**Four-axis palletizing robot arm: product brief**

**Who and why**
- Packaging plants stack sacks, cartons and whole layers by hand or with gantries too slow for their lines.
- We sell through integrator dealers, who add gripper, fence and cabinet. They need standard interfaces and repairs on site.
- 150 robots a year. Mid-priced: cost matters, but less than uptime.

**Must do**
- Carry 165 kg, gripper included, at 3,100 mm from the turning axis. Loads measure up to 1,200 × 800 mm, with their centre up to 300 mm below the tool face.
- Hold that load anywhere in its travel within the drives' continuous ratings.
- Keep the tool face level throughout.
- Turn at least 150° each way; turn the tool at least 180° each way.
- Reach 65°/s on the turning and arm axes, and 105°/s at the tool.

**Must fit**
- Tool face: ISO 9409-1-125-6-M10.
- Bolted to a concrete floor, within 850 × 850 mm.
- Nothing that moves reaches more than 850 mm behind the turning axis.
- At most 1,800 kg, for a two-tonne forklift.
- 400 V three-phase from a separate cabinet. Air at 6 bar and signals reach the gripper, with no loose leads along the arm.

**Environment and safety**
- Dusty indoor halls, IP54, inside a fence.
- After a control fault at full speed, end stops must hold the turning and arm axes. Stop parts may be replaced afterwards.

**Service**
- Any motor can be changed with the arm in place.
- Positions survive a 10-minute change of the backup battery with the power off.

**Our shop**
- We cast and machine iron and aluminium.
- Our mills take castings up to about 1.7 m long.
- Our foundry pours no wall over 60 mm.

**Design reasoning**

**1. What the load asks of each axis**

The payload weighs 165 × 9.81 = 1,619 N. If the tool stays level and the forearm's angle is held from the shoulder, the two arm axes separate:
- Lower arm (axis 2): the payload acts as if hung on the elbow, 1,619 × 1.24 = 2,010 N·m.
- Forearm (axis 3): 1,619 × 1.40 = 2,270 N·m.
- Turret (axis 1): the payload's inertia is 165 × 3.1² = 1,590 kg·m². Reaching 65°/s in 0.5 s takes 3,600 N·m for it alone.
- Tool (axis 4): a 1,200 × 800 layer has 28.6 kg·m². Reaching 105°/s in 0.2 s takes 260 N·m.

**2. Links that give 3,100 mm without locking**

The lower arm is 1,240 long and the forearm 1,400. I stop the elbow at 155°, short of straight, so that the drive linkage never reaches dead centre. Shoulder to wrist is then √(1,240² + 1,400² − 2 × 1,240 × 1,400 × cos 155°) = 2,578. With the shoulder 300 ahead of the turning axis and the tool 222 ahead of the wrist, reach is 3,100.

**3. Both arm motors at the shoulder**

The simple alternative is a motor and reducer at the elbow. They weigh 30 + 45 kg and add 75 × 9.81 × 1.24 = 910 N·m to axis 2, which has no such margin. So both drives face each other on the shoulder line. One turns the lower arm. The other turns a crank, and a rod to the forearm's 430 mm tail completes a parallelogram.

At full reach the rod's lever is only 430 × sin 25° = 182 mm. Payload and wrist, about 205 kg, then pull it with 15 kN; the forearm's own weight adds to that.

**4. Keeping the tool level with rods**

A tilt motor at the wrist would also do it, but each kilogram out there costs axis 2 another 12 N·m. Two more parallelograms, joined by a triangle on the elbow, do it passively. In normal travel they stay 17.5° and 11.5° clear of dead centre. The front one's shortest lever is 89 mm, so the payload pulls the front rod with 1,619 × 222 / 89 = 4.0 kN.

**5. Counterweight yes, balancer no**

A cast-iron weight on the crank offsets the forearm. Axis 3 then holds an estimated 2,040 N·m, which leaves more than half its rating for acceleration. A spring balancer on axis 2 would add loaded pivots and a dangerous part to service. I leave it out and keep the elbow's load light instead:
- Forearm, front rod and wrist body are aluminium A356. An iron forearm of the same shape would add about 80 kg, or 970 N·m on axis 2.
- Lower arm, crank, triangle and the other two rods are ductile iron.

**6. Drives**

| Axis | Motor, N·m | Ratio | Rated / peak, N·m | Speed |
|---|---|---|---|---|
| 1 | 35 / 88 | 53 × 94/31 = 161 | 3,100 / 7,800 | 73°/s |
| 2, 3 | 35 / 88 | 192.75 | 4,900 / 12,250 | 76°/s |
| 4 | 6 / 18 | 121 | 580 / 1,450 | 121°/s |

Axis 2 holds an estimated 4,880 N·m with the lower arm flat. Lifting it slowly takes 4,880 / (192.75 × 0.8) = 32 N·m of its motor's 35.

Eighteen M16 screws join each shoulder reducer to its link. They grip 18 × 103 kN × 0.15 × 86 mm = 23,900 N·m, above both the drive's peak and the brake's 72 × 192.75 = 13,900. A 220 × 270 bearing between lower arm and crank lets the two reducers support each other.

**7. Leads through the middle**

Axis 1 has a hollow reducer, with its motor beside the centre. Ten leads rise through a lined tube, 49 mm clear. Four go on to the wrist inside the lower arm and forearm, in a 22 mm sleeve with clips on both sides of each joint.

**8. Ending a runaway**

- Seven solid TPU pads stop the lower arm, crank and elbow.
- Axis 1 meets a steel post under a rubber sleeve. It folds at 38.1 × 36² / 4 × 345 MPa = 4,260 N·m of bending at its root, is meant to absorb the crash as it bends, and is replaced. Its bend in a crash at full speed, with the drive still pushing at its peak, has to be worked out: the turret's lug overlaps it by only 20 mm.
- The tool axis has no hard stop; the controller limits it.

**9. Making 150 a year**

- **Sand castings:** base, turret, motor covers, links, triangle, wrist and counterweight. This volume repays patterns but not dies, and cores give hollow links with their bosses in place.
- **Forearm:** 1,954 mm long, too long for the mills. Its six pivot faces are small raised lands that can be ground, and one jig guides all three bores.
- **Counterweight:** slotted for the crank and cored from behind, to respect the 60 mm wall limit.
- **Turned steel:** shafts, pins, caps and tool flange.
- **Gears:** hobbed and case-hardened.
- **Plate parts:** laser-cut, except the stop post, which is plasma-cut and milled.
- **Bought:** motors with brakes, absolute encoders and oil seals; reducers, bearings, seals, connectors and fasteners.

**10. Assembly and service**

1. Fit the axis 1 reducer to the turret, lower both onto the base, screw up from below and insert the cable tube.
2. Join lower arm and crank on the bench; bring them between the cheeks from behind.
3. Set the axis 1 motor on the deck. Push in the shoulder reducers from both sides, then fit covers and motors.
4. Hang the forearm; fit shaft, lock nuts, shims and covers; add the drive rod.
5. Build the wrist on the bench and hang it. Slide on front rod, triangle and rear rod from the near side.
6. Bolt on the counterweight; fit leads and connector box; grease; set the encoder zeros.

The shoulder motors come out sideways and the wrist motor upward. The axis 1 motor lifts and shifts out past the lower arm's hub.

**11. Check against the brief**

| Target | Verdict |
|---|---|
| 165 kg at 3,100 mm | Reach met: 3,100. Load missed until the wrist's horn has its usual margin in a brake stop, and then to be tested |
| Holding within continuous ratings | To be tested: 4,880 of 4,900 N·m by estimate, a margin that 2 kg too much at the elbow would use up |
| Load 1,200 × 800, centre 300 below | Turning met: 260 of 580 N·m. Tilt not shown: starting axis 1 as in section 1 puts 165 × 7.0 × 0.3 = 350 N·m on the tool face, to be set against the wrist reducer's tilting rating |
| Level tool | Met by geometry; flex under load to be tested |
| Turning range | Met: 170° each way, tool 360° |
| Speeds | Met by gearing: 73, 76, 76 and 121°/s for 65 and 105, at up to 76 × 192.75 / 6 = 2,440 of 3,000 rpm |
| Tool face | Met: 125 circle, six M10, 80 pilot and 160 outside. A flange only as wide as the reducer's body, 148, would miss the standard by 12, so it has a rim of 160, 12 mm thick. The pilot is 15 deep, which takes off the 0.27 kg that the rim adds |
| Floor space | Met: plate 700 × 750, about 760 deep over the connectors, without the cabinet's plugs, which must fit the 90 left. The anchors' pull in a brake stop has to be worked out |
| 850 mm behind | Met in normal travel: 1,240 × sin 25° − 300 + 430 + 63 = 717. The 820 with the rear buffer crushed is an estimate, to be tested |
| 1,800 kg | Met by estimate: at most 1,600 kg |
| IP54 | To be tested |
| Supply, air and signals | Met: 400 V at 16 A through 40 A poles, 6 bar through 10 bar fittings, eight signal poles at the wrist |
| No loose leads | Missed at the wrist, where a loop hangs free. A closed guide must carry it round the wrist pivot; its path has to be worked out |
| End stops | Missed for a runaway upward on axis 3, which may overload its reducer; the others to be tested, axis 1's post once its bend is known |
| Motor change | Missed: each motor comes out with the arm in place, but the shoulder's brakes are inside its motors, and nothing else holds the arm yet. Bolt-on props must come with the robot; their seats and sizes have to be worked out for the arm's weight and its full load |
| Battery change | Not shown: 0.2 mA for 15 minutes takes 0.4 V from the 0.47 F capacitor. The rest, less the diode's drop, must exceed the encoders' lowest backup voltage, still to be asked of their maker |
| Uptime | Open: the life of reducers and bearings has to be worked out for a palletizing cycle |
| Cost | Not costed |

**Trade-offs, and what they still need**
- Axis 2 has almost no spare holding torque. Lifting at full speed draws on the motor's peak. Weight added at the wrist must be saved on the forearm.
- A full-speed runaway upward may load the axis 3 reducer beyond its momentary rating, so it must be inspected afterwards. The pads that end this travel must be thicker and their strikers shorter, as worked out from that rating.
- In a brake stop the wrist's horn comes close to its stress limit, by estimate. Its side is therefore 40 mm thick, and this needs a test. The horn must also be deeper, by a stress sum with the margin usual for cast aluminium.
- With the forearm raised, the wrist's lead loop hangs down to tool-face level, 350 mm behind the tool axis. Until the loop is guided, wide grippers must leave that space free.

None of these changes is in the model below yet. Props, pads, horn, lead guide and the lighter forearm hold up its release.

design.py (build123d, millimetres) builds the pieces and their assembly, and ends with product, the parts list, where each made piece names the folder of its shop programs. Its other words: bodies: what moves as one, the first standing still; joins: how the copies of a body hold; joints: a tree, each at 0 in the pose drawn; loops: pins that close a linkage; couples: gears, screws, belts and cables; cables: drawn only; order: each copy with the way it comes from, and how far; show: about six seconds of the product at work; stands: false if it is held, hung or bolted down; mounted: what a wall, door or bench holds; carries: the load of its use; yearly: how many are made in a year; spec: the ratings, loads, sizes and flows of such a product; drives: what moves each axis; tools: tool points with their payload; unit: two parts of one bought reducer or screw. Part 1 of 5:

FILE: design.py
"""Four-axis palletizing robot: 165 kg, 3,100 mm reach, three parallelograms and a counterweight.

It works bolted down inside a fence, which guards its links. The gripper and the control cabinet are not part of it.
Links are drawn in side view: x along the link, y square to it, z along the pivots toward the near side.
Base and turret are drawn as they stand, about axis 1.
"""

import contextlib
import functools
import math
from bisect import bisect
from collections import defaultdict, namedtuple

from build123d import *


# ---------------------------------------------------------------- linkage
SHOULDER_AHEAD, SHOULDER_HIGH = 300, 725
LOWER_ARM, FOREARM, TAIL = 1240, 1400, 430  # centre distances; each rod repeats the link beside it
REAR_LEVER, REAR_ANGLE = 290, 47.5  # turret horn, and the triangle's rear arm
FRONT_LEVER, FRONT_ANGLE = 445, 156.5  # wrist horn, and the triangle's front arm
TOOL_AHEAD, TOOL_BELOW = 222, 266  # from the wrist pivot to the tool face
LEAN, DROOP = 4.2, 36.8
CRANK_SET = 25  # the crank's own x axis leads its pin by so much
AXIS_1_RANGE, AXIS_4_RANGE = 170, 360
# The rear levelling loop ends 17.5 degrees short of its dead centre, on a lever of 87, and the front one 11.5 degrees short, on a lever of 89.
LEAN_RANGE, DROOP_RANGE, ELBOW_RANGE = (-25, 100), (-12, 128), (25, 155)
OVERRUN, SHORT_OVERRUN = 1.5, 0.5  # degrees past each of these limits, a buffer is met; sooner on axis 1 and at the steep end of axis 3

# ---------------------------------------------------------------- shop practice
DRAFT = 1.5  # degrees
STOCK = 3  # left on a casting for the mill
SKIMMED = 0.4  # ground off a cast face that no mill reaches, wherever the casting has it; shims or end float take up its place
LEAD_IN = 0.8  # chamfer at the mouth of each seat
PLAY = 0.04  # off the diameter of a spigot or sliding journal
PRESS = 0.06  # on the diameter of a ground pin in a honed bore
# Where a pilot centres a joint, a diamond pin clocks it: its head bears on two lands and is free toward the pilot.
DIAMOND_PRESS, DIAMOND_PLAY, DIAMOND_LAND, DIAMOND_FLANK = 0.02, 0.08, 0.2, 30  # on the shank; off the head; in diameters; degrees
DRILL_POINT = 118
PITCH = {3: 0.5, 4: 0.7, 5: 0.8, 6: 1, 8: 1.25, 10: 1.5, 12: 1.75, 16: 2, 20: 2.5}  # ISO 261 coarse
CLEAR = {3: 3.4, 4: 4.5, 5: 5.5, 6: 6.6, 8: 9, 10: 11, 12: 13.5, 16: 17.5, 20: 22}  # ISO 273 medium
CAP_HEAD = {3: (5.5, 2.5), 4: (7, 3), 5: (8.5, 4), 6: (10, 5), 8: (13, 6), 10: (16, 8), 12: (18, 10), 16: (24, 14), 20: (30, 17)}  # ISO 4762: head, key
SUNK_HEAD = 2.24  # ISO 10642: head over thread diameter
CLAMP_HOLE, CLAMP_RECESS = 6.6, (18, 8)  # hole and sunk head of a screw that holds a casting on the table
CHEEK_RECESS, CHEEK_CLAMP_OUT = (16, 8), 1.5  # in the turret's cheeks they are narrower and lie outward, to leave a wall of 3.5 at the honed bore
LIFT_THREAD, LIFT_BOSS = (20, 30), 40  # for the eye bolts of base and turret, DIN 580 M20, 1,200 kg each
ZERO_PIN, ZERO_GAUGE = 10, (6, 10)  # reamed holes that line up at each axis's zero, for a pin or for the two pins of a gauge

# ---------------------------------------------------------------- bearings, seals and lock nuts
Taper = namedtuple("Taper", "code bore od width cone cup grams")
EYE_BEARING = Taper(32006, 30, 55, 17, 17, 13, (56, 114))
HUB_BEARING = Taper(32008, 40, 68, 19, 19, 14.5, (89, 181))
WRIST_BEARING = Taper(30208, 40, 80, 19.75, 18, 16, (139, 281))
ELBOW_BEARING = Taper(30310, 50, 110, 29.25, 27, 23, (412, 838))
Ring = namedtuple("Ring", "bore od width")
SUPPORT_BEARING, GEAR_BEARING = Ring(220, 270, 24), Ring(80, 100, 10)
EYE_SEAL, HUB_SEAL, WRIST_SEAL, ELBOW_SEAL, TUBE_SEAL = Ring(40, 62, 7), Ring(50, 72, 8), Ring(50, 80, 8), Ring(70, 110, 8), Ring(60, 80, 8)  # DIN 3760
Nut = namedtuple("Nut", "bore od width face slot slot_deep tabs keyway")  # tabs: across those of its washer; keyway: the width of that in the shaft
KM6, KM8, KM10 = Nut(30, 45, 7, 38, 5, 2, 49, 5.556), Nut(40, 58, 9, 50, 6, 2.5, 62, 6.35), Nut(50, 70, 11, 61, 6, 2.5, 74, 6.35)  # DIN 981
WASHER_THICK, WASHER_TONGUE, WASHER_TABS, WASHER_DISH, KEYWAY_DEEP = 1.25, 2.5, 13, 25, 3  # DIN 5406: the tongue lies in the keyway, and one tab is bent into a slot of the nut
SHIM = 1  # nominal; picked at assembly to give its pair of bearings their preload
EYE_RIB = 2  # half the rib between a pair of cups; a pack of shims as thick stands between their cones
EYE_SHIM, HUB_SHIM = Ring(30, 35, 2 * EYE_RIB), Ring(40, 46, 2 * EYE_RIB)  # narrow, to clear the cages
WRIST_SHIM, ELBOW_SHIM = Ring(63, 80, SHIM), Ring(90, 110, SHIM)  # DIN 988
NUT_PITCH, RELIEF = 1.5, (2.4, 3)  # the relief behind a thread: off the diameter, and wide
SEAL_ROOM = 0.5  # a lip seal stands this far inside its bore
ROLLER_LEAN = 13
GROOVE_DEEP, GROOVE_WIDE = 0.76, 1.4  # of an O-ring's groove, in cords

# ---------------------------------------------------------------- servo motors
Key = namedtuple("Key", "wide high long sunk")  # DIN 6885
Servo = namedtuple("Servo", "side corner flange pilot circle screw stator body length cap shaft reach key end_screw plug ring")
BIG_MOTOR = Servo(180, 230, 18, 114.3, 200, 12, 130, 175, 250, 96, 35, 64, Key(10, 8, 50, 5), 10, 32, (122, 3))
WRIST_MOTOR = Servo(110, 146, 12, 95, 130, 8, 125, 188, 188, 0, 19, 29, Key(6, 6, 20, 3.5), 5, 23, (99, 2))
PILOT_HIGH, SHAFT_COLLAR, KEY_ROOM = 3, 5, 0.3  # the pilot and the shaft's shoulder stand out from the flange
MOTOR_SEAL = (12, 6)  # a lip seal in the pilot keeps the gears' grease out of the motor: larger than its journal by, and wide
SIGNAL_PLUG, PLUG_APART, SOCKET_AT, SOCKET_LONG, PLUG_TAIL = 17, 44, 22, 14, 44
MOTOR_TURN = -64  # of both shoulder motors and their covers

# ---------------------------------------------------------------- cycloidal reducers, from the output face up
# case: its foot, both faces of its rim, its top; carrier: top of the lower flange, both faces of the upper one; gears: both faces of the planets
Reducer = namedtuple("Reducer", "output journal bore body rim pilot case carrier gears cranks sun centre ball posts rings seal")
REDUCER_1 = Reducer(300, 300, 328, 370, 420, 356, (10, 72, 105, 110), (42, 73, 94), (96, 108), 100, 110, 94, 18, (96, 140, 28), ((180, 3), (360, 3)), 11)
REDUCER_2 = Reducer(230, 220, 244, 270, 312, 0, (9, 96, 126, 126), (40, 76, 112), (91, 103), 58, 33, 36, 14, (58, 106, 31), ((210, 3), (256, 3)), 13)
REDUCER_4 = Reducer(124, 122, 132, 148, 178, 142, (4, 26, 59, 69), (20, 42, 55), (56, 64), 31, 17, 20, 8, (34, 55, 26), ((70, 2), (145, 2)), 6)
LIP_GRIP = 0.15  # the lip of a reducer's or motor's seal is drawn free: its journal spreads it by this share of the seal's height
GREASE_WAY = 6  # old grease leaves each reducer by its output face, opposite the inlet
RING_PINS, MAIN_BALLS, THIN_BALLS = 40, 24, 33

# ---------------------------------------------------------------- base
PLATE, PLATE_CORNER, PLATE_TOP, PAD_HIGH, PAD_SIZE = (700, 750), 180, 35, 6, 240
CONE_FOOT, CONE_CORNER, CONE_TOP, COLLAR_D, BASE_TOP, BASE_WALL = 590, 225, 226, 488, 252, 60
FOOT_RING = (340, 54)  # an inner flange ties the four pads together: its opening and its top
ANCHOR_AT, ANCHOR_APART, ANCHOR_D = (266, 272), 48, 22  # between each pair of anchors, a thread takes an eye bolt or a fork pocket for transport
LOCATOR_AT, LOCATOR = 200, (16, 20)  # two of the pads sit on dowels
WELL_D, WELL_FLOOR, WELL_UNDER = 384, 190, 150  # the axis 1 reducer stands in a well
BOX_WIDE, BOX_HIGH, BOX_MIDDLE, BOX_CORNER, BOX_FRONT, BOX_BACK = 230, 150, 124, 15, 300, 380
BOX_SHEET, PANEL_SHEET, GASKET, GASKET_SQUEEZE = 1.52, 7.94, 3, 0.5  # the panel is thick enough for blind threads
BOX_SCREW_IN, POST_D, POST_SPIGOT = 13, 21.2, 10  # a post in each corner sets the gaskets' squeeze
NECK, NECK_BELOW, GROMMET_AT, GROMMET_THICK, GROMMET_LEDGE, GROMMET_SQUEEZE = (178, 84, 20), 18, 240, 20, 8, 1.5
OUTLET_ANGLE, OUTLET_HIGH, OUTLET_SLOPE, OUTLET_LONG, R1_PORT_RADIUS, R1_PORT_RING = 191, 212, 23, 107, 137, (10, 2)  # axis 1's grease outlet
WELL_DRAIN, BASE_ZERO_HIGH = (170, 100), 238
STOP_RADIUS, STOP_SEAT, STOP_PLATE, STOP_FOOT, STOP_POST, STOP_ROOT = 236, 196, 38.1, (148, 30), (36, 99), 6
STOP_SCREW_AT, STOP_LAND, STOP_DOWEL = 58, (44, 2), 20  # the milled land under each screw: from where, and deep
STOP_SLEEVE, STOP_RECESS, STOP_LUG = (3, 30), (42, 168, 8), (215, 256, 275)  # wall and height; wide, long, corner; the turret's lug: between these radii, and its underside
CONNECTOR, CONNECTOR_CUTOUT, CONNECTOR_SCREWS, CONNECTOR_AT = (43, 93, 29), (35, 66), (32, 83), 33  # size 10 B
CONNECTOR_GASKET, CONNECTOR_RECESS = (41.9, 76.9, 1.5), (42, 77, 1.2)
PANEL_EARTH, BASE_EARTH, TERMINAL = (0, 55), (0, 46), (9.5, 1, 21.8, 5.6)  # ring terminal: across, thick, long, barrel
BOARD, BOARD_AT, BOARD_SCREW_IN, STANDOFF = (40, 80, 1.6), -82, 4, 10
BOARD_HOLE, BOARD_SOCKETS = 3.2, (-30, 28)  # the cell's socket and the encoders'
POWER_CABLE, WRIST_CABLE, SIGNAL_CABLE, AIR_HOSE, EARTH_WIRE = 13, 9, 7, 8, 4
CELL, UNION_AT, UNION_THREAD, UNION_SEAL = (14.5, 50), (76, -40), 16, (16, 2)
HATCH, HATCH_AT, HATCH_WINDOW, HATCH_SCREWS, CELL_AT = (56, 78, 4), (86, 16), (37, 54, 2), (36, 66), (-9, 0)  # the cell comes out on its hatch
CELL_SOCKET_AT, CELL_SOCKET, CELL_PLUG, CELL_MOUTH = (-10.5, 22.5), (8, 10, 14), (5.8, 7.8, 14), (-9, 7)  # its plug does too; the mouth: from the screw, and deep
GROMMET_ROW = (34, -28, 14, -56, 54, -14, -1, -70, 72, -42)  # where each lead lies in the grommet

# ---------------------------------------------------------------- axis 1 drive but for the reducer's rim
TURRET_FOOT = WELL_FLOOR + REDUCER_1.case[2]
R1_CASE_CIRCLE, R1_CASE_SCREWS, R1_OUTPUT_CIRCLE, R1_OUTPUT_SCREWS, R1_LUG, R1_RATIO = 392, 16, 236, 12, 15, 53
MODULE, PINION_TEETH, WHEEL_TEETH, BACKLASH = 2, 31, 94, 0.12
GEAR_LOW, WHEEL_FACE, PINION_FACE, GEAR_ROOM = 310, 27, 30, 343
GEAR_FLOAT, GEAR_SHOULDER = 1, (94, 2)  # the upper bearing has end float, under a shoulder that clears its inner ring
# Six M8 screws clamp the centre gear's web on the flange of the reducer's input sleeve: they grip 1,500 N m, against 267 at the motor's peak.
WHEEL_WEB, WHEEL_RECESS, WHEEL_CIRCLE, WHEEL_SCREWS, SLEEVE_FLANGE = 16, 146, 128, 6, (144, 10)
PINION_HUB, PINION_WASHER = 54, (46, 8)
MOTOR_1_ANGLE, MOTOR_1_SEAT = 108, 375  # there it lifts out past the lower arm's hub
# Motor 1's whole flange lies on one pad. The middle is faced from below through a cored way, square to the pilot, and the pad is then ground level with it.
MOTOR_1_LAND, MOTOR_1_WAY = 196, (116, 306)  # the faced ring; the way: across and floor
TUBE_BORE, TUBE_TOP, TUBE_FLANGE, TUBE_CIRCLE, TUBE_SEAL_DEEP = 52, 374, (108, 10), 90, 22
LINER_WALL, LINER_PROUD, LINER_GLUE = 1.5, 3, 0.1  # a nylon tube, glued in, keeps the leads off the steel
TUBE_BUNDLE, TUBE_CLIP_HIGH, STAR_THICK, STAR_SQUEEZE = 50, 390, 20, 0.5  # over the tube, a clip and a rubber star hold all ten leads to the turret
TUBE_RING_RADIUS, TUBE_ANGLES = 16.5, (55, 98, 331, 13, 206, 164, 252, 288, None, 131)  # each lead's place there; the air hose lies in the middle

# ---------------------------------------------------------------- turret
FOOT_D, BODY_LOW, DECK, DECK_UNDER, TURRET_WALL = 496, 340, 356, 316, (28, 52)  # the wall grows toward the cheeks
DECK_WELL, DECK_RIBS = (400, 32), (16, 30, (-67.5, -33.75, 33.75, 67.5))  # leaves a thin rim behind: across and off the axis; wide, high, angles
TURRET_PLANS = ((BODY_LOW, -262, 188, 256), (480, -402, 201, 241), (660, -470, 218, 222))  # height, front, half width at the front, radius behind
TURRET_SWEEP = ((-124, 680), (-112, 590), (-80, 497), (-40, 443), (25, 412), (110, 400), (280, 395))
# All stops of axes 2 and 3 have solid pads of polyurethane, 60 Shore D. The two that end a fall of the loaded arm and a swing of the forearm have their screws beside them.
# Axis 2, forward: the arm's weight presses 5.4 MPa into two pads. From full speed they take 1.34 kJ in 12 mm (27 per cent, 6 degrees) at 185 kN.
# Axis 3, at its steep end: one pad holds the drive's peak at 131.7 degrees, and takes 0.67 kJ from full speed by 132.8, short of the wrist motor.
Pad = namedtuple("Pad", "long wide high ear screws")  # high: with its plate, whose ear stands out on one side for the screws
APRON_BUFFER, CRANK_BUFFER = Pad(62, 66, 50, 30, ((-18, 49), (18, 49))), Pad(38, 54, 44, 42, ((0, 42), (0, 59)))
APRON_BUFFERS_AT, APRON_LIP = (108, 69), (26, 34, 39)  # along the arm and aside, in a trough behind the lip: its height, foot and top
CRANK_STOP_ANGLE, CRANK_STOP_AT = -58, (212.5, 141)  # the striker's face on the crank; radius and aside
ANVIL = ((-40, 0), (21, 0, 3), (21, -42, 24), (-56, -56))  # on the far cheek, behind that pad
BACK_STOP_ANGLE, BACK_STOP_AT = 287, (225, 96)  # axis 2's back buffer: angle, radius and aside
GUIDE_APART, GUIDE_THICK, GUIDE_END, GUIDE_TOP = 64, 10, -135, 470  # two ribs keep the loop of the wrist's leads in the middle plane
# Three eye bolts lift the turret, bare or with the arm folded (25 back, 40 down; 1,036 kg, 132 ahead of the axis): one behind the top of each cheek, one on the deck
TURRET_EYES, EYE_BOSS_LONG = ((-180, -170, 905), (-180, 200, 905), (90, -107, 382)), 70
CHEEK_D, CHEEK_IN, CHEEK_OUT = 380, 150, 226
HORN_D, HORN_FACES = 94, (190, 222)
WINDOW_AT, WINDOW_SIZE, WINDOW_TILT, WINDOW_RIM = (-233, 452), (76, 42), 100, (11, 4)
DECK_PORT_AT, DECK_PORT_TOP = (174, 22), 382  # the grease goes in on the near side, and the air out on the far one
DECK_PAD_AT, DECK_PAD_TOP, DECK_BUFFER = 208, 401, (46, 64, 24)
DRAIN_RADIUS, DRAIN_ANGLES = 220, (20, 40, 145, 160, 200, 215, 320, 340)
TURRET_ZERO_HIGH, SHOULDER_ZERO = 318, (168, -20)  # one pin through far cheek, lower arm and crank sets axes 2 and 3
TUB_FLAT, HORN_FLAT = 252, 43  # flats on both sides and on the horn, to stand on in the mill

# ---------------------------------------------------------------- shoulder drives, as distances from the middle plane
R2_FACE, R2_RATIO = 78, 192.75  # the output face
R2_SEAT, R2_BACK, R2_HEAD_SEAT = (R2_FACE + z for z in (*REDUCER_2.case[1:3], REDUCER_2.carrier[2]))
R2_POSTS, R2_POST_SCREWS = (0, 120, 240), ((94, 7.7), (94, 23.1), (69, 10.5))  # the output screws, at these radii and angles on both sides of each post
R2_RIM_SCREWS, R2_RIM_BORE = 8, (17, 11)  # sunk in the reducer's rim, between the cover's screws
R2_DOWEL, TRUNNION_DOWEL = (92, 38), (84, 60)
COVER_D, COVER_CIRCLE, COVER_SCREWS, COVER_RIM, COVER_DOME, COVER_PAD, MOTOR_SEAT = 316, 290, 16, 222, 234, 204, 250
COVER_HEAD_SEAT, PORT_RADIUS = 210, 113

# ---------------------------------------------------------------- lower arm; rows are x, back, front, half width, corner radius
ARM_ROWS = ((20, -150, 170, 112, 20), (165, -108, 169, 104, 16), (240, -67, 164, 101, 16), (330, -47, 158, 100, 16), (500, -43, 146, 100, 16),
            (730, -45, 132, 102, 16), (960, -54, 122, 109, 16), (1110, -64, 114, 113, 16), (1230, -74, 98, 115, 18))
ARM_WALL, HUB_D, HUB_HALF, HUB_RECESSES, CRANK_SLOT = 26, 364, 145, (290, 312), 34
FORK_HALF, FORK_FLOOR, FORK_LIP = 80, ((690, 128), (1085, -60)), 18
PRONG_HALF, PRONG_END = 76, 1125  # below the ears the prongs are thicker, since the near one carries the triangle
FORK_WINDOW_AT, ARM_CLIP_AT = 210, 330  # along the fork's floor
FOOT_CLIP_AT, CABLE_DRUM = (284, 120), (124, 131, -22, 60, 133)  # the leads wind on a shell round the crank's hub: radii, far edge, angles
ARM_WELL, ARM_OUTLET, ARM_GUTTER = (110, 54), 62, 82  # grease room behind the reducer: across, floor; the level of its outlet, and how far a gutter leads there
BACK_LUG, BACK_LUG_FACES = ((160, 0), (262, 0, 4), (262, 26, 10), (160, 78)), (56, 140)  # meets the turret's back buffer
TAIL_BUFFER_AT, TAIL_BUFFER_PAD = 1020, 82  # on the arm's back, for the forearm's tail
ARM_EYES_AT, ARM_EYE_PAD = (540, 860), (38, 16)  # M16 threads for eye bolts, on the arm's back: across and high
HUB_NOTCH, HUB_NOTCH_ANGLE = (5, 30, 128), 101  # the zero mark on the hub's near edge: deep, long, floor
EAR_D, EAR_FACE, ELBOW_COVER, ELBOW_CIRCLE = 214, 141, (170, 8), 142
ARM_BUFFER_AT, ARM_PAD, ARM_BUFFER, BUFFER_PLATE = 409, 54, (74, 100, 56), 6.35
SUPPORT_AT, SUPPORT_FLOAT, RETAINER, RETAINER_CIRCLE = 42, 1, (308, 258, 9.53), 288  # the inner ring floats, since the reducers locate both links

# ---------------------------------------------------------------- crank and counterweight
CRANK_HUB_D, CRANK_HALF, CRANK_RECESS, CRANK_WELL, CRANK_OUTLET = 240, 28, 4, (104, 24), -12
HEEL_HALF, HEEL_ROOT = 24, ((12, 128), (-96, 150))  # the heel comes down on the deck buffer; its root, from the buffer's top
FORK_GAP, FORK_CIRCLE = 0.5, 76  # a fork's far lug holds the pin, and the near cap stands clear of its lug
RIB_HALF, FORK_SLOT, FORK_FACE, FORK_BOSS, FORK_CAP = 50, 31, 60, 112, (94, 6)
TONGUE_FROM, TONGUE_END, TONGUE_SEAT, TONGUE_THICK, TONGUE_HALF = 476, 690, -300, 48, 41
WEIGHT_HALF, WEIGHT_END, WEIGHT_BULGE, WEIGHT_SLOT, WING_SLOT, WEIGHT_STEP = 218, 738, 48, 45, 74, 485
WEIGHT_PROFILE = ((315, -160, 8), (420, -174, 600), (590, -180, 500), (760, -226), (760, -456), (526, -401, 8), (521, -322, 8), (488, -318, 16),
                  (468, -296, 16), (464, -271, 8), (318, -271, 8))
WEIGHT_SCREWS, WEIGHT_DOWELS, WEIGHT_HEAD_SEAT = (565, 612, 659), (505, 530), -355
LIFT_PADS = (586, -172, 82)
# Pockets cored from behind, since the foundry pours no wall over 60: x, z, long, wide, floor
WEIGHT_POCKETS = ((606, 131, 144, 58, -234), (606, -131, 144, 58, -234), (430, 146, 130, 40, -218))
STRIKER, STRIKER_OUT, STRIKER_GUSSET = (43, 46), 168, (58, 112)  # meets axis 3's pad: deep and thick; its end; the foot and end of its gusset
CRANK_POCKET = (184, -146, 62)  # in the far side

# ---------------------------------------------------------------- forearm; rows are x from the elbow, underside, top, half width, corner radius
FOREARM_ROWS = ((-1395, -48, 48, 56, 16), (-1310, -48, 69, 57, 15), (-1214, -39, 91, 59, 15), (-1013, -22, 133, 63, 15), (-809, -10, 173, 66, 15),
                (-616, 1, 203, 69, 15), (-430, 7, 224, 70, 15), (-240, 9, 237, 71, 15), (-40, 12, 237, 71, 15), (130, 37, 215, 66, 15),
                (220, 41, 186, 61, 15), (310, 12, 143, 56, 14), (380, -26, 97, 53, 14), (425, -48, 54, 52, 14))
FOREARM_WALL, ELBOW_BOSS, ELBOW_HALF, WRIST_BOSS, WRIST_HALF, TAIL_BOSS, TAIL_SLOT_FROM = 15, 196, 76, 122, 66, 126, 318
FOREARM_WINDOWS, FOREARM_WINDOW = (-190, -560, -930, -1125), (130, 52)  # in the underside
WINDOW_ROUND = 8  # on the rims of the first and last windows, over which the leads slide
NOSE_SLOT, NOSE_SLOT_AT = (120, 44), -1372
BORE_WALL = 25  # round the shafts of elbow and wrist
LAND_PROUD, LAND_RIM = 2, 8  # no mill here takes so long a casting, so each boss has a raised land that is ground square to its bore
BRIDGES_AT, BRIDGE, BRIDGE_HIGH, BRIDGE_CLIP = FOREARM_WINDOWS[1:3], (26, 22), 43, 14.5  # ribs across two windows hold the leads' clips within a hand's reach

# ---------------------------------------------------------------- rods; rows are distance from an eye, half depth, half thickness
EYE_D, EYE_HALF, EYE_RIB_BORE, ROD_WEB, ROD_FLANGE = 88, 27, 44, 6, 10
REAR_ROD_ROWS = ((0, 38, 23), (70, 35, 22), (220, 29, 17), (420, 27, 16))
FRONT_ROD_ROWS = ((0, 38, 22), (70, 32, 20), (180, 24, 16), (420, 19, 15))
DRIVE_ROD_ROWS = ((0, 38, 24), (70, 34, 23), (220, 29, 22), (420, 28, 22))
REAR_ROD_AT, FRONT_ROD_AT, EYE_GAP = 268, 149, 3
ROD_CAP, ROD_CAP_CIRCLE, CAP_SPIGOT = (76, 4), 65, 2
PIN_BOSS, PIN_D, PIN_LONG, PIN_POCKET = (98, 50), 35, 34, 41
KEEPER, KEEPER_RECESS = (76, 6), (28, 2)

# ---------------------------------------------------------------- triangle
TRIANGLE_AT, TRIANGLE_HALF, TRIANGLE_RIM = 208, 15, (16, 22)
TRIANGLE_OUTLINE = ((-400, 128), (-10, -42), (52, -6), (226, 188), (180, 246), (-400, 208))
TRIANGLE_WINDOW = ((-410, 180, 22), (-62, 34, 26), (-22, 88, 60), (38, 66, 20), (150, 214, 30))
TRI_HUB_D, TRI_HUB_AT, TRI_HUB_HALF, HUB_CAP, HUB_CAP_CIRCLE = 108, 212, 31, (92, 5), 80
HUB_RIB_BORE = 60  # the rib between the hub's cups clears their cages

# ---------------------------------------------------------------- wrist, from its pivot
BOWL_D, BOWL_LOW, BOWL_TOP, BOWL_RECESS, MOTOR_4_SEAT = 208, -170, -106, 176, -130
SIDE_FACES, WRIST_EAR, WRIST_EAR_FACES, WRIST_CAP, WRIST_CAP_CIRCLE = (77, 105), 136, (70, 118), (106, 6), 92
NEAR_FACES = (70, 110)  # the near side is thicker than the far one, since the front rod pulls beside its horn
NEAR_SIDE = ((-262, -168), (-92, -168, 12), (42, -46), (0, 56), (-165, 56, 330), (-385, 210), (-440, 150), (-268, -122))
NEAR_WINDOW = ((-405, 172, 22), (-268, -62, 260), (-34, -102, 20), (-92, -26, 60), (-96, 14, 14), (-190, 22, 300))
FAR_SIDE = ((-262, -168), (-92, -168, 12), (42, -46), (-30, 50), (-262, -112))  # but for its rear edge
FAR_WINDOW = ((-170, -104, 10), (-84, -104, 16), (-48, -66, 16), (-96, -48, 14))
R4_CIRCLE, R4_SCREWS, R4_RATIO = 163, 16, 121
FLANGE_D, FLANGE_HIGH, FLANGE_RECESS, FLANGE_SCREW_CIRCLE = 148, 40, 3, 102
TOOL_CIRCLE, TOOL_RIM, TOOL_PILOT, TOOL_DOWEL = 125, (160, 12), (80, 15), 10  # ISO 9409-1-125-6-M10; the pilot's depth makes up for the rim's weight
FLANGE_COUNTERBORE, AIR_THREAD = (17.5, 16), (9.728, 0.907)  # G1/8
AIR_PORT_AT, TOOL_SOCKET_AT, TOOL_SOCKET_THREAD = (-112, -36), (-147, -59), (16, 1.5)  # air and signals for the gripper, in the far side
WRIST_BUNDLE, CLIP_BAND, CLIP_LEGS, WRIST_CLIP_AT = 22, 2.8, 2, (-52, -93)  # the four leads to the wrist in their braided sleeve, and their clips


# ================================================================ drawing aids
def polar(radius, angle, about=(0, 0)):
    return about[0] + radius * math.cos(math.radians(angle)), about[1] + radius * math.sin(math.radians(angle))


def circle_of(diameter, count, start=0, about=(0, 0)):
    return [polar(diameter / 2, start + 360 * k / count, about) for k in range(count)]


def outline(*corners):
    """A face through corners (x, y); a third number rounds that corner."""
    points = [Vector(*c[:2]) for c in corners]
    ends = []
    for k, (corner, here) in enumerate(zip(corners, points)):
        if len(corner) < 3 or not corner[2]:
            ends.append((here, None, here))
            continue
        back, on = (points[k - 1] - here).normalized(), (points[(k + 1) % len(points)] - here).normalized()
        half = math.radians(back.get_angle(on)) / 2
        run = corner[2] / math.tan(half)
        ends.append((here + back * run, here + (back + on).normalized() * (corner[2] / math.sin(half) - corner[2]), here + on * run))
    edges = []
    for (start, crown, end), following in zip(ends, ends[1:] + ends[:1]):
        if crown is not None:
            edges.append(Edge.make_three_point_arc(start, crown, end))
        if (following[0] - end).length > 1e-6:
            edges.append(Edge.make_line(end, following[0]))
    face = Face(Wire(edges))
    return face if face.normal_at().Z > 0 else -face


def oblong(length, width, radius, about=(0, 0)):
    return outline(*[(about[0] + i * length / 2, about[1] + j * width / 2, radius) for i, j in ((-1, -1), (1, -1), (1, 1), (-1, 1))])


def turned(*profile):
    """A body of revolution about z through corners (radius, z)."""
    return Solid.revolve(Plane.XZ * outline(*profile), 360, Axis.Z)


def disc(diameter, low, high, bore=0):
    return turned((bore / 2, low), (diameter / 2, low), (diameter / 2, high), (bore / 2, high))


def barrel(diameter, low, high, edge=6):
    """A cast boss about z, with draft from the plane z = 0 or from its nearer end."""
    parting, slope, radius = min(max(0, low), high), math.tan(math.radians(DRAFT)), diameter / 2
    crown = [(radius, parting)] if low < parting < high else []
    return turned((0, low), (radius - slope * (parting - low), low, edge), *crown, (radius - slope * (high - parting), high, edge), (0, high))


def slab(face, low, high, edge=0):
    """A face drawn out from z = low to high, with the edges of both ends rounded."""
    body = Solid.extrude(Pos(0, 0, low) * face, (0, 0, high - low))
    ends = body.faces().sort_by(Axis.Z)
    return body.fillet(edge, [*ends[0].edges(), *ends[-1].edges()]) if edge else body


def drafted(face, half, edge=0, draft=DRAFT):
    """A cast plate that stands out by half on each side of the parting z = 0."""
    with BuildPart() as plate:
        extrude(face, amount=half, taper=draft)
        if edge:
            fillet(plate.faces().sort_by(Axis.Z)[-1].edges(), edge)
        mirror(about=Plane.XY)
    return plate.part


def along(rows, x):
    """The row at x, on a curve that passes through the given rows and never overshoots them."""
    steps = [b[0] - a[0] for a, b in zip(rows, rows[1:])]
    rates = [[(v - u) / step for u, v in zip(a, b)] for a, b, step in zip(rows, rows[1:], steps)]
    slopes = [rates[0], *([2 * p * q / (p + q) if p * q > 0 else 0 for p, q in zip(a, b)] for a, b in zip(rates, rates[1:])), rates[-1]]
    k = min(max(bisect([row[0] for row in rows], x) - 1, 0), len(steps) - 1)
    t, step = (x - rows[k][0]) / steps[k], steps[k]
    return [(1 + 2 * t) * (1 - t) ** 2 * a + t * (1 - t) ** 2 * step * p + t * t * (3 - 2 * t) * b + t * t * (t - 1) * step * q
            for a, b, p, q in zip(rows[k], rows[k + 1], slopes[k], slopes[k + 1])]


def beam(rows, wall=0, span=None, sections=22):
    """A cast beam along x, with draft from the parting z = 0; with a wall, the room inside it."""
    start, end = span or (rows[0][0], rows[-1][0])
    wires = []
    for k in range(sections):
        x, low, high, half, corner = along(rows, start + (end - start) * k / (sections - 1))
        low, high, half, corner = low + wall, high - wall, half - wall, max(corner - wall / 2, 3)
        lean = half * math.tan(math.radians(DRAFT))
        section = outline((low, 0), (low + lean, -half, corner), (high - lean, -half, corner), (high, 0), (high - lean, half, corner), (low + lean, half, corner))
        wires.append(Plane.YZ.offset(x) * section.outer_wire())
    return Solid.make_loft(wires)


def blended(body, boss, radius):
    """Two cast shapes as one, with a fillet where they meet."""
    whole = body + boss
    return whole.fillet(radius, new_edges(body, boss, combined=whole))


def link(pivot, angle, side=0):
    return Pos(pivot[0], 0, pivot[1]) * SIDE_VIEW * Rot(0, 0, angle) * Pos(0, 0, side)


def facing(at, out):
    """The place whose z axis points out of a face."""
    return Plane(origin=at, z_dir=out).location


UP, DOWN, AHEAD, BEHIND, PLUS_Y, MINUS_Y = (0, 0, 1), (0, 0, -1), (-1, 0, 0), (1, 0, 0), (0, 1, 0), (0, -1, 0)
FLIP = Rot(180, 0, 0)
SIDE_VIEW = Rot(90, 0, 0)  # from a link's side view to the standing robot

# A drilled hole: its mouth, the way out of it, the drill and its full depth, and what follows the drill.
Drilling = namedtuple("Drilling", "at out d depth tap thread pitch sink ream", defaults=(0, 0, 0, 0, 0))


def tapped(at, out, size, thread, pitch=0):
    pitch = pitch or PITCH[size]
    return Drilling(at, out, round(size - pitch + 0.01, 1), thread + 3 * pitch, size, thread, pitch)


def blind(at, out, size, engaged):
    """The shallowest tapped hole for a screw that goes in so far."""
    return tapped(at, out, size, engaged + 1.5 * PITCH[size])._replace(depth=engaged + 3 * PITCH[size] + 0.05)


def dowelled(at, out, size, depth):
    return Drilling(at, out, size - (0.3 if size <= 13 else 0.5), depth + 1, sink=size + 1, ream=size)


def plugged(at, out, depth):
    """A grease passage, tapped M10x1 at its mouth."""
    return tapped(at, out, 10, 12, 1)._replace(depth=depth)


def gauged(at, out):
    return dowelled(at, out, *ZERO_GAUGE)


def countersunk(at, out, size, depth):
    return Drilling(at, out, CLEAR[size], depth, sink=round(SUNK_HEAD * size, 2))


def drillings(holes):
    """The metal that drills, taps and reamers take out."""
    bodies = []
    for hole in holes:
        wide, radius = (hole.tap or hole.ream or hole.d) / 2, hole.d / 2
        mouth = max(hole.sink / 2, wide)
        profile = [(0, 0.5), (mouth, 0.5), *([(mouth, 0), (wide, wide - mouth)] if mouth > wide else [])]
        profile += [(wide, -(hole.thread or hole.depth)), (radius, -(hole.thread or hole.depth)), (radius, -hole.depth)]
        point = (0, -hole.depth - radius / math.tan(math.radians(DRILL_POINT / 2)))
        bodies.append(facing(hole.at, hole.out) * turned(*dict.fromkeys(profile), point))
    return bodies


# A stepped bore in a casting: the middle of its finished face, the way out, the diameter that is faced, and its steps (diameter, depth, finish).
# Finishes: "clear" is roughed, "fit" takes a finish pass, "hone" is ground in line with its fellow, "cast" stays as the core left it.
Seat = namedtuple("Seat", "at out face steps")


def seat_cores(seats, stock=STOCK, beyond=STOCK + 1):
    """The sand that leaves each bore open, smaller by the machining stock."""
    bodies = []
    for seat in seats:
        steps = [(d / 2, depth) if finish == "cast" else (d / 2 - stock, depth - stock * (k < len(seat.steps) - 1)) for k, (d, depth, finish) in enumerate(seat.steps)]
        profile, top = [(0, beyond)], beyond
        for radius, depth in steps:
            if -depth < top:
                profile += [(radius, top), (radius, -depth)] if profile[-1][0] != radius else [(radius, -depth)]
                top = -depth
        if steps:
            bodies.append(facing(seat.at, seat.out) * turned(*profile, (0, top)))
    return bodies


def seat_cuts(seats):
    """The metal that the mill takes out of each bore and off its face."""
    bodies = []
    for seat in seats:
        profile, top = [(0, STOCK + 1), *([(seat.face / 2, STOCK + 1), (seat.face / 2, 0)] if seat.face else [])], 0 if seat.face else STOCK + 1
        for d, depth, finish in seat.steps:
            if finish != "cast":
                led = finish != "clear" and top <= 0
                profile += [*([(d / 2 + LEAD_IN, top), (d / 2, top - LEAD_IN)] if led else [(d / 2, top)]), (d / 2, -depth)]
                top = -depth
        bodies.append(facing(seat.at, seat.out) * turned(*profile, (0, top)))
    return bodies


def finished(skin, cores, seats, holes, cuts=()):
    """A casting, less its cores, after the mill and the drill."""
    with BuildPart() as piece:
        add(skin)
        for tools in (*([core] for core in cores), *([cut] for cut in (*seat_cuts(seats), *cuts)), drillings(holes)):
            if tools:
                add(tools, mode=Mode.SUBTRACT)
    return piece.part


SHOULDER = (-SHOULDER_AHEAD, SHOULDER_HIGH)
ARM_ANGLE, CRANK_ANGLE = 90 + LEAN, DROOP + CRANK_SET
ELBOW = polar(LOWER_ARM, ARM_ANGLE, SHOULDER)
WRIST = polar(-FOREARM, DROOP, ELBOW)
CRANK_PIN, HORN_PIN, WRIST_PIN = polar(TAIL, DROOP, SHOULDER), polar(REAR_LEVER, REAR_ANGLE, SHOULDER), polar(FRONT_LEVER, FRONT_ANGLE, WRIST)
GEAR_CENTRES = MODULE * (PINION_TEETH + WHEEL_TEETH) / 2
MOTOR_1 = polar(GEAR_CENTRES, MOTOR_1_ANGLE)
MOTOR_1_TURN = MOTOR_1_ANGLE - 90
REAR_BOSS_FACE = REAR_ROD_AT - EYE_HALF - EYE_GAP
BOSS_D, BOSS_LONG = PIN_BOSS
DECK_BUFFER_SCREWS = [(0, j * DECK_BUFFER[1] / 4) for j in (1, -1)]
ARM_BUFFER_SCREWS = [(0, j * ARM_BUFFER[1] / 4) for j in (1, -1)]
FORK_HOLES = circle_of(FORK_CIRCLE, 3)


def clip_centre(bundle):
    """Where the bundle lies, from the screw of its clip."""
    return -(bundle / 2 + CLIP_BAND + 6), 0, bundle / 2 + CLIP_BAND


def pad_holes(pad, places, size, thread):
    return [tapped(tuple((pad * Pos(*place)).position), tuple(Plane(pad).z_dir), size, thread) for place in places]


def clip_hole(place):
    return pad_holes(place, [(0, 0)], 6, 14)[0]


def pin_seats(at, out):
    """The blind bore of a rod pin, and the face behind it for the keeper."""
    back = Vector(at) - Vector(out) * BOSS_LONG
    return [Seat(at, out, BOSS_D, ((PIN_D, PIN_LONG + 1, "hone"), (PIN_D - 2 * STOCK, PIN_POCKET, "cast"))),
            Seat(tuple(back), tuple(-Vector(out)), BOSS_D, ((*KEEPER_RECESS, "cast"),))]


def keeper_hole(seat):
    return Drilling(seat.at, seat.out, CLEAR[10], BOSS_LONG - PIN_POCKET + 2)


# ================================================================ base
ANCHORS = [(i * (ANCHOR_AT[0] + k * ANCHOR_APART * math.sqrt(0.5)), j * (ANCHOR_AT[1] - k * ANCHOR_APART * math.sqrt(0.5)), k) for i in (1, -1) for j in (1, -1) for k in (-1, 0, 1)]
BOX_SCREWS = [(i * (BOX_WIDE / 2 - BOX_SCREW_IN), j * (BOX_HIGH / 2 - BOX_SCREW_IN)) for i in (1, -1) for j in (1, -1)]
BOX_PLANE = Plane(origin=(0, 0, BOX_MIDDLE), x_dir=PLUS_Y, z_dir=BEHIND)
R1_OUTPUT_HOLES = circle_of(R1_OUTPUT_CIRCLE, R1_OUTPUT_SCREWS, 15)
R1_DOWEL = polar(R1_OUTPUT_CIRCLE / 2, 0)
STOP_SCREWS = [(0, j * STOP_SCREW_AT) for j in (1, -1)]
OUTLET_WAY = (*polar(math.cos(math.radians(OUTLET_SLOPE)), OUTLET_ANGLE), math.sin(math.radians(OUTLET_SLOPE)))
OUTLET, R1_PORT = Plane(origin=(*polar(COLLAR_D / 2 + 8, OUTLET_ANGLE), OUTLET_HIGH), z_dir=OUTLET_WAY), polar(R1_PORT_RADIUS, OUTLET_ANGLE)
OUTLET_LEG = Vector(*R1_PORT, WELL_FLOOR) - OUTLET.from_local_coords((0, 0, -OUTLET_LONG))
BASE_SEATS = [
    Seat((0, 0, BASE_TOP), UP, COLLAR_D, ((WELL_D, BASE_TOP - WELL_FLOOR - 6, "clear"), (REDUCER_1.output, BASE_TOP - WELL_FLOOR, "fit"), (72, BASE_TOP - WELL_UNDER, "cast"))),
    Seat((0, 0, WELL_UNDER), DOWN, R1_OUTPUT_CIRCLE + 44, ()),
]
BASE_HOLES = [
    *[Drilling((x, y, PLATE_TOP), UP, ANCHOR_D, PLATE_TOP + 1) if k else tapped((x, y, PLATE_TOP), UP, LIFT_THREAD[0], PLATE_TOP + 5) for x, y, k in ANCHORS],
    *[dowelled((side * LOCATOR_AT, side * LOCATOR_AT, 0), DOWN, *LOCATOR) for side in (1, -1)],
    *[Drilling((x, y, WELL_UNDER), DOWN, CLEAR[16], WELL_FLOOR - WELL_UNDER + 1) for x, y in R1_OUTPUT_HOLES],
    dowelled((*R1_DOWEL, WELL_FLOOR), UP, 12, 16),
    *[tapped((x, y, WELL_UNDER), DOWN, 6, 14) for x, y in circle_of(TUBE_CIRCLE, 4, 45)],
    *[tapped((BOX_FRONT, y, BOX_MIDDLE + z), BEHIND, 6, 23) for y, z in BOX_SCREWS],
    tapped(tuple(BOX_PLANE.from_local_coords((*BASE_EARTH, BOX_FRONT))), BEHIND, 4, 11),
    *[blind((STOP_RADIUS + x, y, STOP_SEAT), UP, 16, 25) for x, y in STOP_SCREWS],
    dowelled((STOP_RADIUS, 0, STOP_SEAT), UP, STOP_DOWEL, STOP_DOWEL + 1),
    plugged(tuple(OUTLET.origin), OUTLET_WAY, OUTLET_LONG),
    Drilling(tuple(OUTLET_LEG.normalized() * STOCK + (*R1_PORT, WELL_FLOOR)), tuple(OUTLET_LEG.normalized()), GREASE_WAY, OUTLET_LEG.length + STOCK),
    Drilling((*polar(*WELL_DRAIN), WELL_FLOOR + 6), UP, 10, WELL_FLOOR + 16 - WELL_UNDER),
    gauged((0, COLLAR_D / 2 + 1, BASE_ZERO_HIGH), PLUS_Y),
]


def base_cone(wall=0, low=PLATE_TOP, high=CONE_TOP):
    """The cone, which is a rounded square at its foot and round at its top."""
    def section(z):
        up = (z - PLATE_TOP) / (CONE_TOP - PLATE_TOP)
        side = CONE_FOOT + (COLLAR_D - CONE_FOOT) * up - 2 * wall
        straight = (CONE_FOOT - 2 * CONE_CORNER) * (1 - up) + 2
        return Pos(0, 0, z) * oblong(side, side, (side - straight) / 2).outer_wire()
    return Solid.make_loft([section(low), section(high)], ruled=True)


def neck(grown=0):
    """The opening from the box into the base."""
    wide, high, corner = NECK
    return oblong(wide + 2 * grown, high + 2 * grown, corner + grown, (0, -NECK_BELOW))


@functools.cache
def base_skin():
    with BuildPart() as base:
        extrude(Pos(0, 0, -STOCK) * oblong(*PLATE, PLATE_CORNER), amount=PLATE_TOP + STOCK, taper=DRAFT)
        fillet(base.faces().sort_by(Axis.Z)[-1].edges(), 5)
        add(base_cone())
        deck = base.faces().filter_by(Plane.XY).filter_by_position(Axis.Z, PLATE_TOP - 1, PLATE_TOP + 1)[0]
        fillet(deck.inner_wires()[0].edges(), 14)
        add(blended(base_cone(), BOX_PLANE * slab(oblong(BOX_WIDE, BOX_HIGH, BOX_CORNER), COLLAR_D / 2 - 40, BOX_FRONT + STOCK), 10))
        add(barrel(COLLAR_D + 2, CONE_TOP - 12, BASE_TOP + STOCK, 5))
        add(OUTLET * turned((0, -20), (17, -20), (13, 0, 2), (0, 0)))
        wide, long, _ = STOP_RECESS  # a notch in the collar, where the stop stands
        add(slab(oblong(3 * wide + 8, long + 8, 8, (STOP_RADIUS + wide, 0)), STOP_SEAT + STOCK, BASE_TOP + 2 * STOCK), mode=Mode.SUBTRACT)
    return base.part

@functools.cache
def base_cores():
    with BuildPart() as room:
        add(base_cone(BASE_WALL, -STOCK - 1, WELL_UNDER))
        fillet(room.faces().sort_by(Axis.Z)[-1].edges(), 20)
        add(turned((FOOT_RING[0] / 2, -STOCK - 2), (CONE_FOOT, -STOCK - 2), (CONE_FOOT, FOOT_RING[1]), (FOOT_RING[0] / 2, FOOT_RING[1], 10)), mode=Mode.SUBTRACT)
        add(turned((0, WELL_UNDER - STOCK), (R1_OUTPUT_CIRCLE / 2 + 18, WELL_UNDER - STOCK), (R1_OUTPUT_CIRCLE / 2 + 22, WELL_UNDER + 1), (0, WELL_UNDER + 1)), mode=Mode.SUBTRACT)
        add(BOX_PLANE * slab(neck(), GROMMET_AT, BOX_FRONT + STOCK + 1))
        add(BOX_PLANE * slab(neck(-GROMMET_LEDGE), COLLAR_D / 2 - 60, GROMMET_AT + 1))
        for length, width in ((PLATE[0] + 10, PLATE[1] - 2 * PAD_SIZE), (PLATE[0] - 2 * PAD_SIZE, PLATE[1] + 10)):  # reliefs between the four pads
            add(slab(oblong(length, width, 0), -STOCK - 1, PAD_HIGH))
    return [room.part, *seat_cores(BASE_SEATS)]


def make_base():
    faces = [slab(oblong(*PLATE, 0).scale(1.1), -STOCK - 1, 0), BOX_PLANE * slab(oblong(BOX_WIDE + 2, BOX_HIGH + 2, 0), BOX_FRONT, BOX_FRONT + STOCK + 1)]
    recess = slab(oblong(*STOP_RECESS, (STOP_RADIUS, 0)), STOP_SEAT, STOP_SEAT + STOCK + 1)
    return finished(base_skin(), base_cores(), BASE_SEATS, BASE_HOLES, [*faces, recess])


# ================================================================ turret
COVER_HOLES = circle_of(COVER_CIRCLE, COVER_SCREWS, MOTOR_TURN, SHOULDER)
R1_CASE_HOLES = circle_of(R1_CASE_CIRCLE, R1_CASE_SCREWS, 180 / R1_CASE_SCREWS)
MOTOR_1_HOLES = circle_of(BIG_MOTOR.circle, 4, MOTOR_1_TURN + 45, MOTOR_1)
DECK_CLIP = Pos(-178, -clip_centre(WRIST_BUNDLE)[0], DECK) * Rot(0, 0, 90)
TUBE_CLIP = Rot(0, 0, MOTOR_1_TURN) * Plane(origin=(0, 0, TUBE_CLIP_HIGH), x_dir=MINUS_Y, z_dir=BEHIND).location * Pos(-Vector(clip_centre(TUBE_BUNDLE)))
APRON_BELOW = ARM_ROWS[0][2] - APRON_BUFFERS_AT[1] * math.tan(math.radians(DRAFT)) + APRON_BUFFER.high
APRON = link(SHOULDER, 90 + LEAN_RANGE[1] + OVERRUN) * Plane(origin=(APRON_BUFFERS_AT[0], APRON_BELOW, 0), x_dir=BEHIND, z_dir=MINUS_Y).location
APRON_PADS = [APRON * Rot(0, 0, turn) * Pos(0, APRON_BUFFERS_AT[1]) for turn in (0, 180)]
CRANK_STOP = link(SHOULDER, DROOP_RANGE[1] + SHORT_OVERRUN + CRANK_SET + CRANK_STOP_ANGLE)
CRANK_PAD = CRANK_STOP * Plane(origin=(CRANK_STOP_AT[0], CRANK_BUFFER.high, -CRANK_STOP_AT[1]), x_dir=AHEAD, z_dir=MINUS_Y).location
BACK_PAD = link(SHOULDER, BACK_STOP_ANGLE) * Plane(origin=(BACK_STOP_AT[0], -ARM_BUFFER[2], BACK_STOP_AT[1]), x_dir=BEHIND, z_dir=PLUS_Y).location
R2_RIM_HOLES = circle_of(COVER_CIRCLE, R2_RIM_SCREWS, 180 / COVER_SCREWS)
DECK_PORTS = [polar(DECK_PORT_AT[0], side * DECK_PORT_AT[1]) for side in (-1, 1)]
CHEEK_STEPS = ((COVER_D, CHEEK_OUT - R2_SEAT, "hone"), (REDUCER_2.body, CHEEK_OUT - CHEEK_IN + 1, "hone"))
HORN_SEATS = pin_seats((HORN_PIN[0], -REAR_BOSS_FACE, HORN_PIN[1]), MINUS_Y)
TURRET_SEATS = [
    Seat((SHOULDER[0], -CHEEK_OUT, SHOULDER[1]), MINUS_Y, CHEEK_D, CHEEK_STEPS),
    Seat((SHOULDER[0], CHEEK_OUT, SHOULDER[1]), PLUS_Y, CHEEK_D, CHEEK_STEPS),
    HORN_SEATS[0],
    Seat((0, 0, TURRET_FOOT), DOWN, REDUCER_1.rim + 8, ((REDUCER_1.pilot, MOTOR_1_WAY[1] + 1 - TURRET_FOOT, "hone"), (REDUCER_1.pilot - 16, DECK_UNDER - TURRET_FOOT, "cast"))),
    Seat((0, 0, GEAR_ROOM), DOWN, GEAR_BEARING.od + 30, ((GEAR_BEARING.od, GEAR_BEARING.width + GEAR_FLOAT, "fit"), (GEAR_SHOULDER[0], GEAR_BEARING.width + GEAR_FLOAT + GEAR_SHOULDER[1], "clear"),
                                                         (TUBE_SEAL.od, TUBE_SEAL_DEEP, "fit"), (TUBE_SEAL.bore + 4, 34, "clear"))),
]
MOTOR_1_PILOT = Seat((*MOTOR_1, MOTOR_1_SEAT), UP, 0, ((BIG_MOTOR.pilot, 11, "clear"), (MOTOR_1_WAY[0], MOTOR_1_SEAT - MOTOR_1_WAY[1], "cast")))
TURRET_HOLES = [
    *[tapped((x, side * R2_SEAT, z), (0, side, 0), 12, R2_SEAT - CHEEK_IN + 4) for x, z in COVER_HOLES for side in (1, -1)],
    *[hole for side in (Location(), FLIP) for hole in pad_holes(link(SHOULDER, MOTOR_TURN) * side * Pos(0, 0, R2_SEAT), R2_RIM_HOLES, 10, R2_SEAT - CHEEK_IN + 3)],
    *[tapped((x, y, TURRET_FOOT), DOWN, 16, 30) for x, y in R1_CASE_HOLES],
    *[tapped((x, y, MOTOR_1_SEAT), UP, 12, 20) for x, y in MOTOR_1_HOLES],
    *[tapped((DECK_PAD_AT + x, y, DECK_PAD_TOP), UP, 8, 18) for x, y in DECK_BUFFER_SCREWS],
    *[hole for pad in APRON_PADS for hole in pad_holes(pad, APRON_BUFFER.screws, 8, 16)],
    *pad_holes(CRANK_PAD, CRANK_BUFFER.screws, 8, 16),
    *[tapped(at, UP, *LIFT_THREAD) for at in TURRET_EYES],
    *pad_holes(BACK_PAD, ARM_BUFFER_SCREWS, 10, 18),
    *map(clip_hole, (DECK_CLIP, TUBE_CLIP)),
    *[plugged((x, y, DECK_PORT_TOP), UP, DECK_PORT_TOP - MOTOR_1_WAY[1] - 1) for x, y in DECK_PORTS],
    gauged((0, FOOT_D / 2, TURRET_ZERO_HIGH), PLUS_Y),
    dowelled(tuple((link(SHOULDER, 0, -CHEEK_OUT) * Pos(*polar(*SHOULDER_ZERO))).position), PLUS_Y, ZERO_PIN, CHEEK_OUT - CHEEK_IN + 1),
    keeper_hole(HORN_SEATS[1]),
]
TURRET_DRAINS = [Drilling((*polar(DRAIN_RADIUS, angle), TURRET_FOOT + 4), DOWN, 8, DECK - TURRET_FOOT + 8) for angle in DRAIN_ANGLES]
CHEEK_CLAMPS = circle_of(COVER_CIRCLE + 2 * CHEEK_CLAMP_OUT, COVER_SCREWS, MOTOR_TURN, SHOULDER)
CHEEK_RECESSES = [Drilling((x, side * (R2_SEAT + STOCK), z), (0, side, 0), *CHEEK_RECESS) for x, z in CHEEK_CLAMPS for side in (1, -1)]


def turret_tub(wall=0, upper_wall=None):
    """The tub between foot and cheeks: flat and sloping in front, round behind."""
    wires, (low, knee, top), upper_wall = [], TURRET_PLANS, upper_wall or wall
    for (z, front, half, radius), rise, inset in ((low, 0, wall + 4), (low, 5, wall), (knee, 0, (wall + upper_wall) / 2), (top, 0, upper_wall)):
        z, front, half, radius = z + rise, front + 2 * inset, half - inset, radius - inset
        reach = math.hypot(front, half)
        touch = math.degrees(math.atan2(half, front)) - math.degrees(math.acos(radius / reach))
        corner = polar(radius / math.cos(math.radians(touch / 2)), touch / 2)
        plan = outline((front, half, max(44 - inset, 10)), (front, -half, max(44 - inset, 10)), (corner[0], -corner[1], radius), (*corner, radius))
        wires.append(Pos(0, 0, z) * plan.outer_wire())
    return Solid.make_loft(wires, ruled=True)


def turret_windows(grown=0):
    long, wide = (size + 2 * grown for size in WINDOW_SIZE)
    return [SIDE_VIEW * Pos(*WINDOW_AT) * Rot(0, 0, WINDOW_TILT) * side * slab(oblong(long, wide, wide / 2), CHEEK_IN, FOOT_D / 2 + 10) for side in (Location(), FLIP)]


def motor_pad(across, stock):
    square = Rot(0, 0, MOTOR_1_TURN) * slab(oblong(BIG_MOTOR.side + 2, BIG_MOTOR.side + 2, 0), DECK - 10, MOTOR_1_SEAT + stock)
    return Pos(*MOTOR_1) * (square & disc(across, DECK - 10, MOTOR_1_SEAT + stock))


def stop_lug_plan():
    """A wedge, each of whose faces lies flat on the stop's sleeve as it meets it."""
    corners = [Rot(0, 0, AXIS_1_RANGE + SHORT_OVERRUN) * Pos(radius, STOP_POST[0] / 2 + STOP_SLEEVE[0]) for radius in STOP_LUG[:2]]
    half = [(corner.position.X, corner.position.Y, 3) for corner in corners]
    return outline(*half, *[(x, -y, radius) for x, y, radius in reversed(half)])


@functools.cache
def turret_skin():
    rims = [turret_tub(-WINDOW_RIM[1]) & window for window in turret_windows(WINDOW_RIM[0])]
    with BuildPart() as turret:
        add(turret_tub())
        add(rims)
        add(turret_tub(*TURRET_WALL).split(Plane.XY.offset(DECK)), mode=Mode.SUBTRACT)
        add(Pos(DECK_WELL[1], 0) * disc(DECK_WELL[0], DECK, TURRET_SWEEP[3][1]), mode=Mode.SUBTRACT)
        with BuildSketch(Plane.XZ):  # the sides sweep down from the cheeks to a low rim
            with BuildLine():
                Spline(*TURRET_SWEEP)
                Polyline(TURRET_SWEEP[-1], (TURRET_SWEEP[-1][0], TURRET_SWEEP[0][1]), TURRET_SWEEP[0])
            make_face()
        extrude(amount=FOOT_D, both=True, mode=Mode.SUBTRACT)
        fillet(turret.faces().filter_by(GeomType.EXTRUSION).edges().filter_by_position(Axis.Z, DECK, TURRET_PLANS[-1][0] - 1), 7)
        high, foot, top = APRON_LIP
        trough = outline((-250, 0), (foot, 0, 2), (top, high), (250, high), (250, 300), (-250, 300))
        add(APRON * Plane.XZ.location * slab(trough, -CHEEK_IN, CHEEK_IN), mode=Mode.SUBTRACT)
        guide = outline((GUIDE_END, DECK - 10), (GUIDE_END, GUIDE_TOP, 60), (TURRET_PLANS[1][1], GUIDE_TOP), (TURRET_PLANS[1][1], DECK - 10))
        add([SIDE_VIEW * slab(guide, y, y + GUIDE_THICK, 4) & turret_tub(8) for y in (GUIDE_APART / 2, -GUIDE_APART / 2 - GUIDE_THICK)])
        add(BACK_PAD * slab(oblong(ARM_BUFFER[0] + 4, ARM_BUFFER[1] + 4, 6), 0, 2 * ARM_BUFFER[2]), mode=Mode.SUBTRACT)
        add((BACK_PAD * slab(oblong(ARM_BUFFER[0] + 4, ARM_BUFFER[1] + 4, 6), -70, 0)) & turret_tub(8) - APRON * slab(oblong(APRON_BUFFER.long + 16, 2 * CHEEK_IN, 0), 0, 60))
        near, far = (Pos(*SHOULDER) * turned((0, low), (CHEEK_D / 2, low, 9), (CHEEK_D / 2, high, 9), (0, high))
                     for low, high in ((CHEEK_IN, CHEEK_OUT + STOCK), (-CHEEK_OUT - STOCK, -CHEEK_IN)))
        horn = outline(polar(170, 105, SHOULDER), polar(170, -5, SHOULDER), polar(208, 24, SHOULDER) + (400,), polar(42, -30, HORN_PIN), polar(42, 125, HORN_PIN),
                       polar(206, 68, SHOULDER) + (250,), polar(186, 98, SHOULDER))
        boss = Pos(*HORN_PIN) * barrel(HORN_D + 2, REAR_BOSS_FACE - BOSS_LONG - SKIMMED, REAR_BOSS_FACE + STOCK)
        add([SIDE_VIEW * cheek for cheek in (blended(blended(near, slab(horn, *HORN_FACES, 7), 8), boss, 8), far)])
        anvil = CRANK_PAD * Rot(0, 0, 180) * Plane.XZ.location * slab(outline(*ANVIL), -CRANK_BUFFER.wide / 2, CRANK_BUFFER.wide / 2 + CRANK_BUFFER.ear + 2, 2)
        add(anvil - link(SHOULDER, 0) * disc(CHEEK_D, -CHEEK_IN, 0))
        add([slab(oblong(LIFT_BOSS + 4, LIFT_BOSS + 4, 10, (x, y)), max(z - EYE_BOSS_LONG, DECK - 10), z, 2) for x, y, z in TURRET_EYES])
        add(turned((0, TURRET_FOOT - STOCK), (REDUCER_1.rim / 2 + 1, TURRET_FOOT - STOCK), (REDUCER_1.rim / 2 + 4, TURRET_FOOT + 4), (FOOT_D / 2, TURRET_FOOT + 4, 4),
                   (FOOT_D / 2, BODY_LOW + 6), (0, BODY_LOW + 6)))
        add(barrel(2 * GEAR_CENTRES + 10, DECK - 10, MOTOR_1_SEAT - STOCK, 8))  # roof of the gear room
        add(motor_pad(BIG_MOTOR.corner + 4, STOCK))
        add([Pos(x, y) * barrel(26, DECK - 10, DECK_PORT_TOP, 3) for x, y in DECK_PORTS])
        add([Pos(x, y) * barrel(40, DECK - 10, DECK + 12, 5) for x, y in R1_CASE_HOLES if x > 0])
        add([Rot(0, 0, angle) * slab(oblong(120, DECK_RIBS[0], 0, (180, 0)), DECK - 10, DECK + DECK_RIBS[1]) for angle in DECK_RIBS[2]])
        add(slab(oblong(DECK_BUFFER[0] + 6, DECK_BUFFER[1] + 6, 6, (DECK_PAD_AT, 0)), DECK - 10, DECK_PAD_TOP))
        add(TUBE_CLIP * slab(oblong(24, 40, 6, (0, 8)), -24, 0))
        add(slab(stop_lug_plan(), STOP_LUG[2], BODY_LOW) & turned((0, 0), (FOOT_D, 0), (FOOT_D, STOP_LUG[2]), (STOP_LUG[1], TURRET_FOOT + 10), (FOOT_D / 2 - 4, BODY_LOW - 10), (0, BODY_LOW)))
        add(slab(oblong(3 * FOOT_D, 2 * TUB_FLAT, 0), 0, HORN_PIN[1] + HORN_FLAT), mode=Mode.INTERSECT)
    return turret.part


def motor_room(low, high):
    return Pos(*MOTOR_1) * Rot(0, 0, MOTOR_1_TURN) * slab(oblong(MOTOR_1_LAND + 12, BIG_MOTOR.side + 8, 20), low, high)
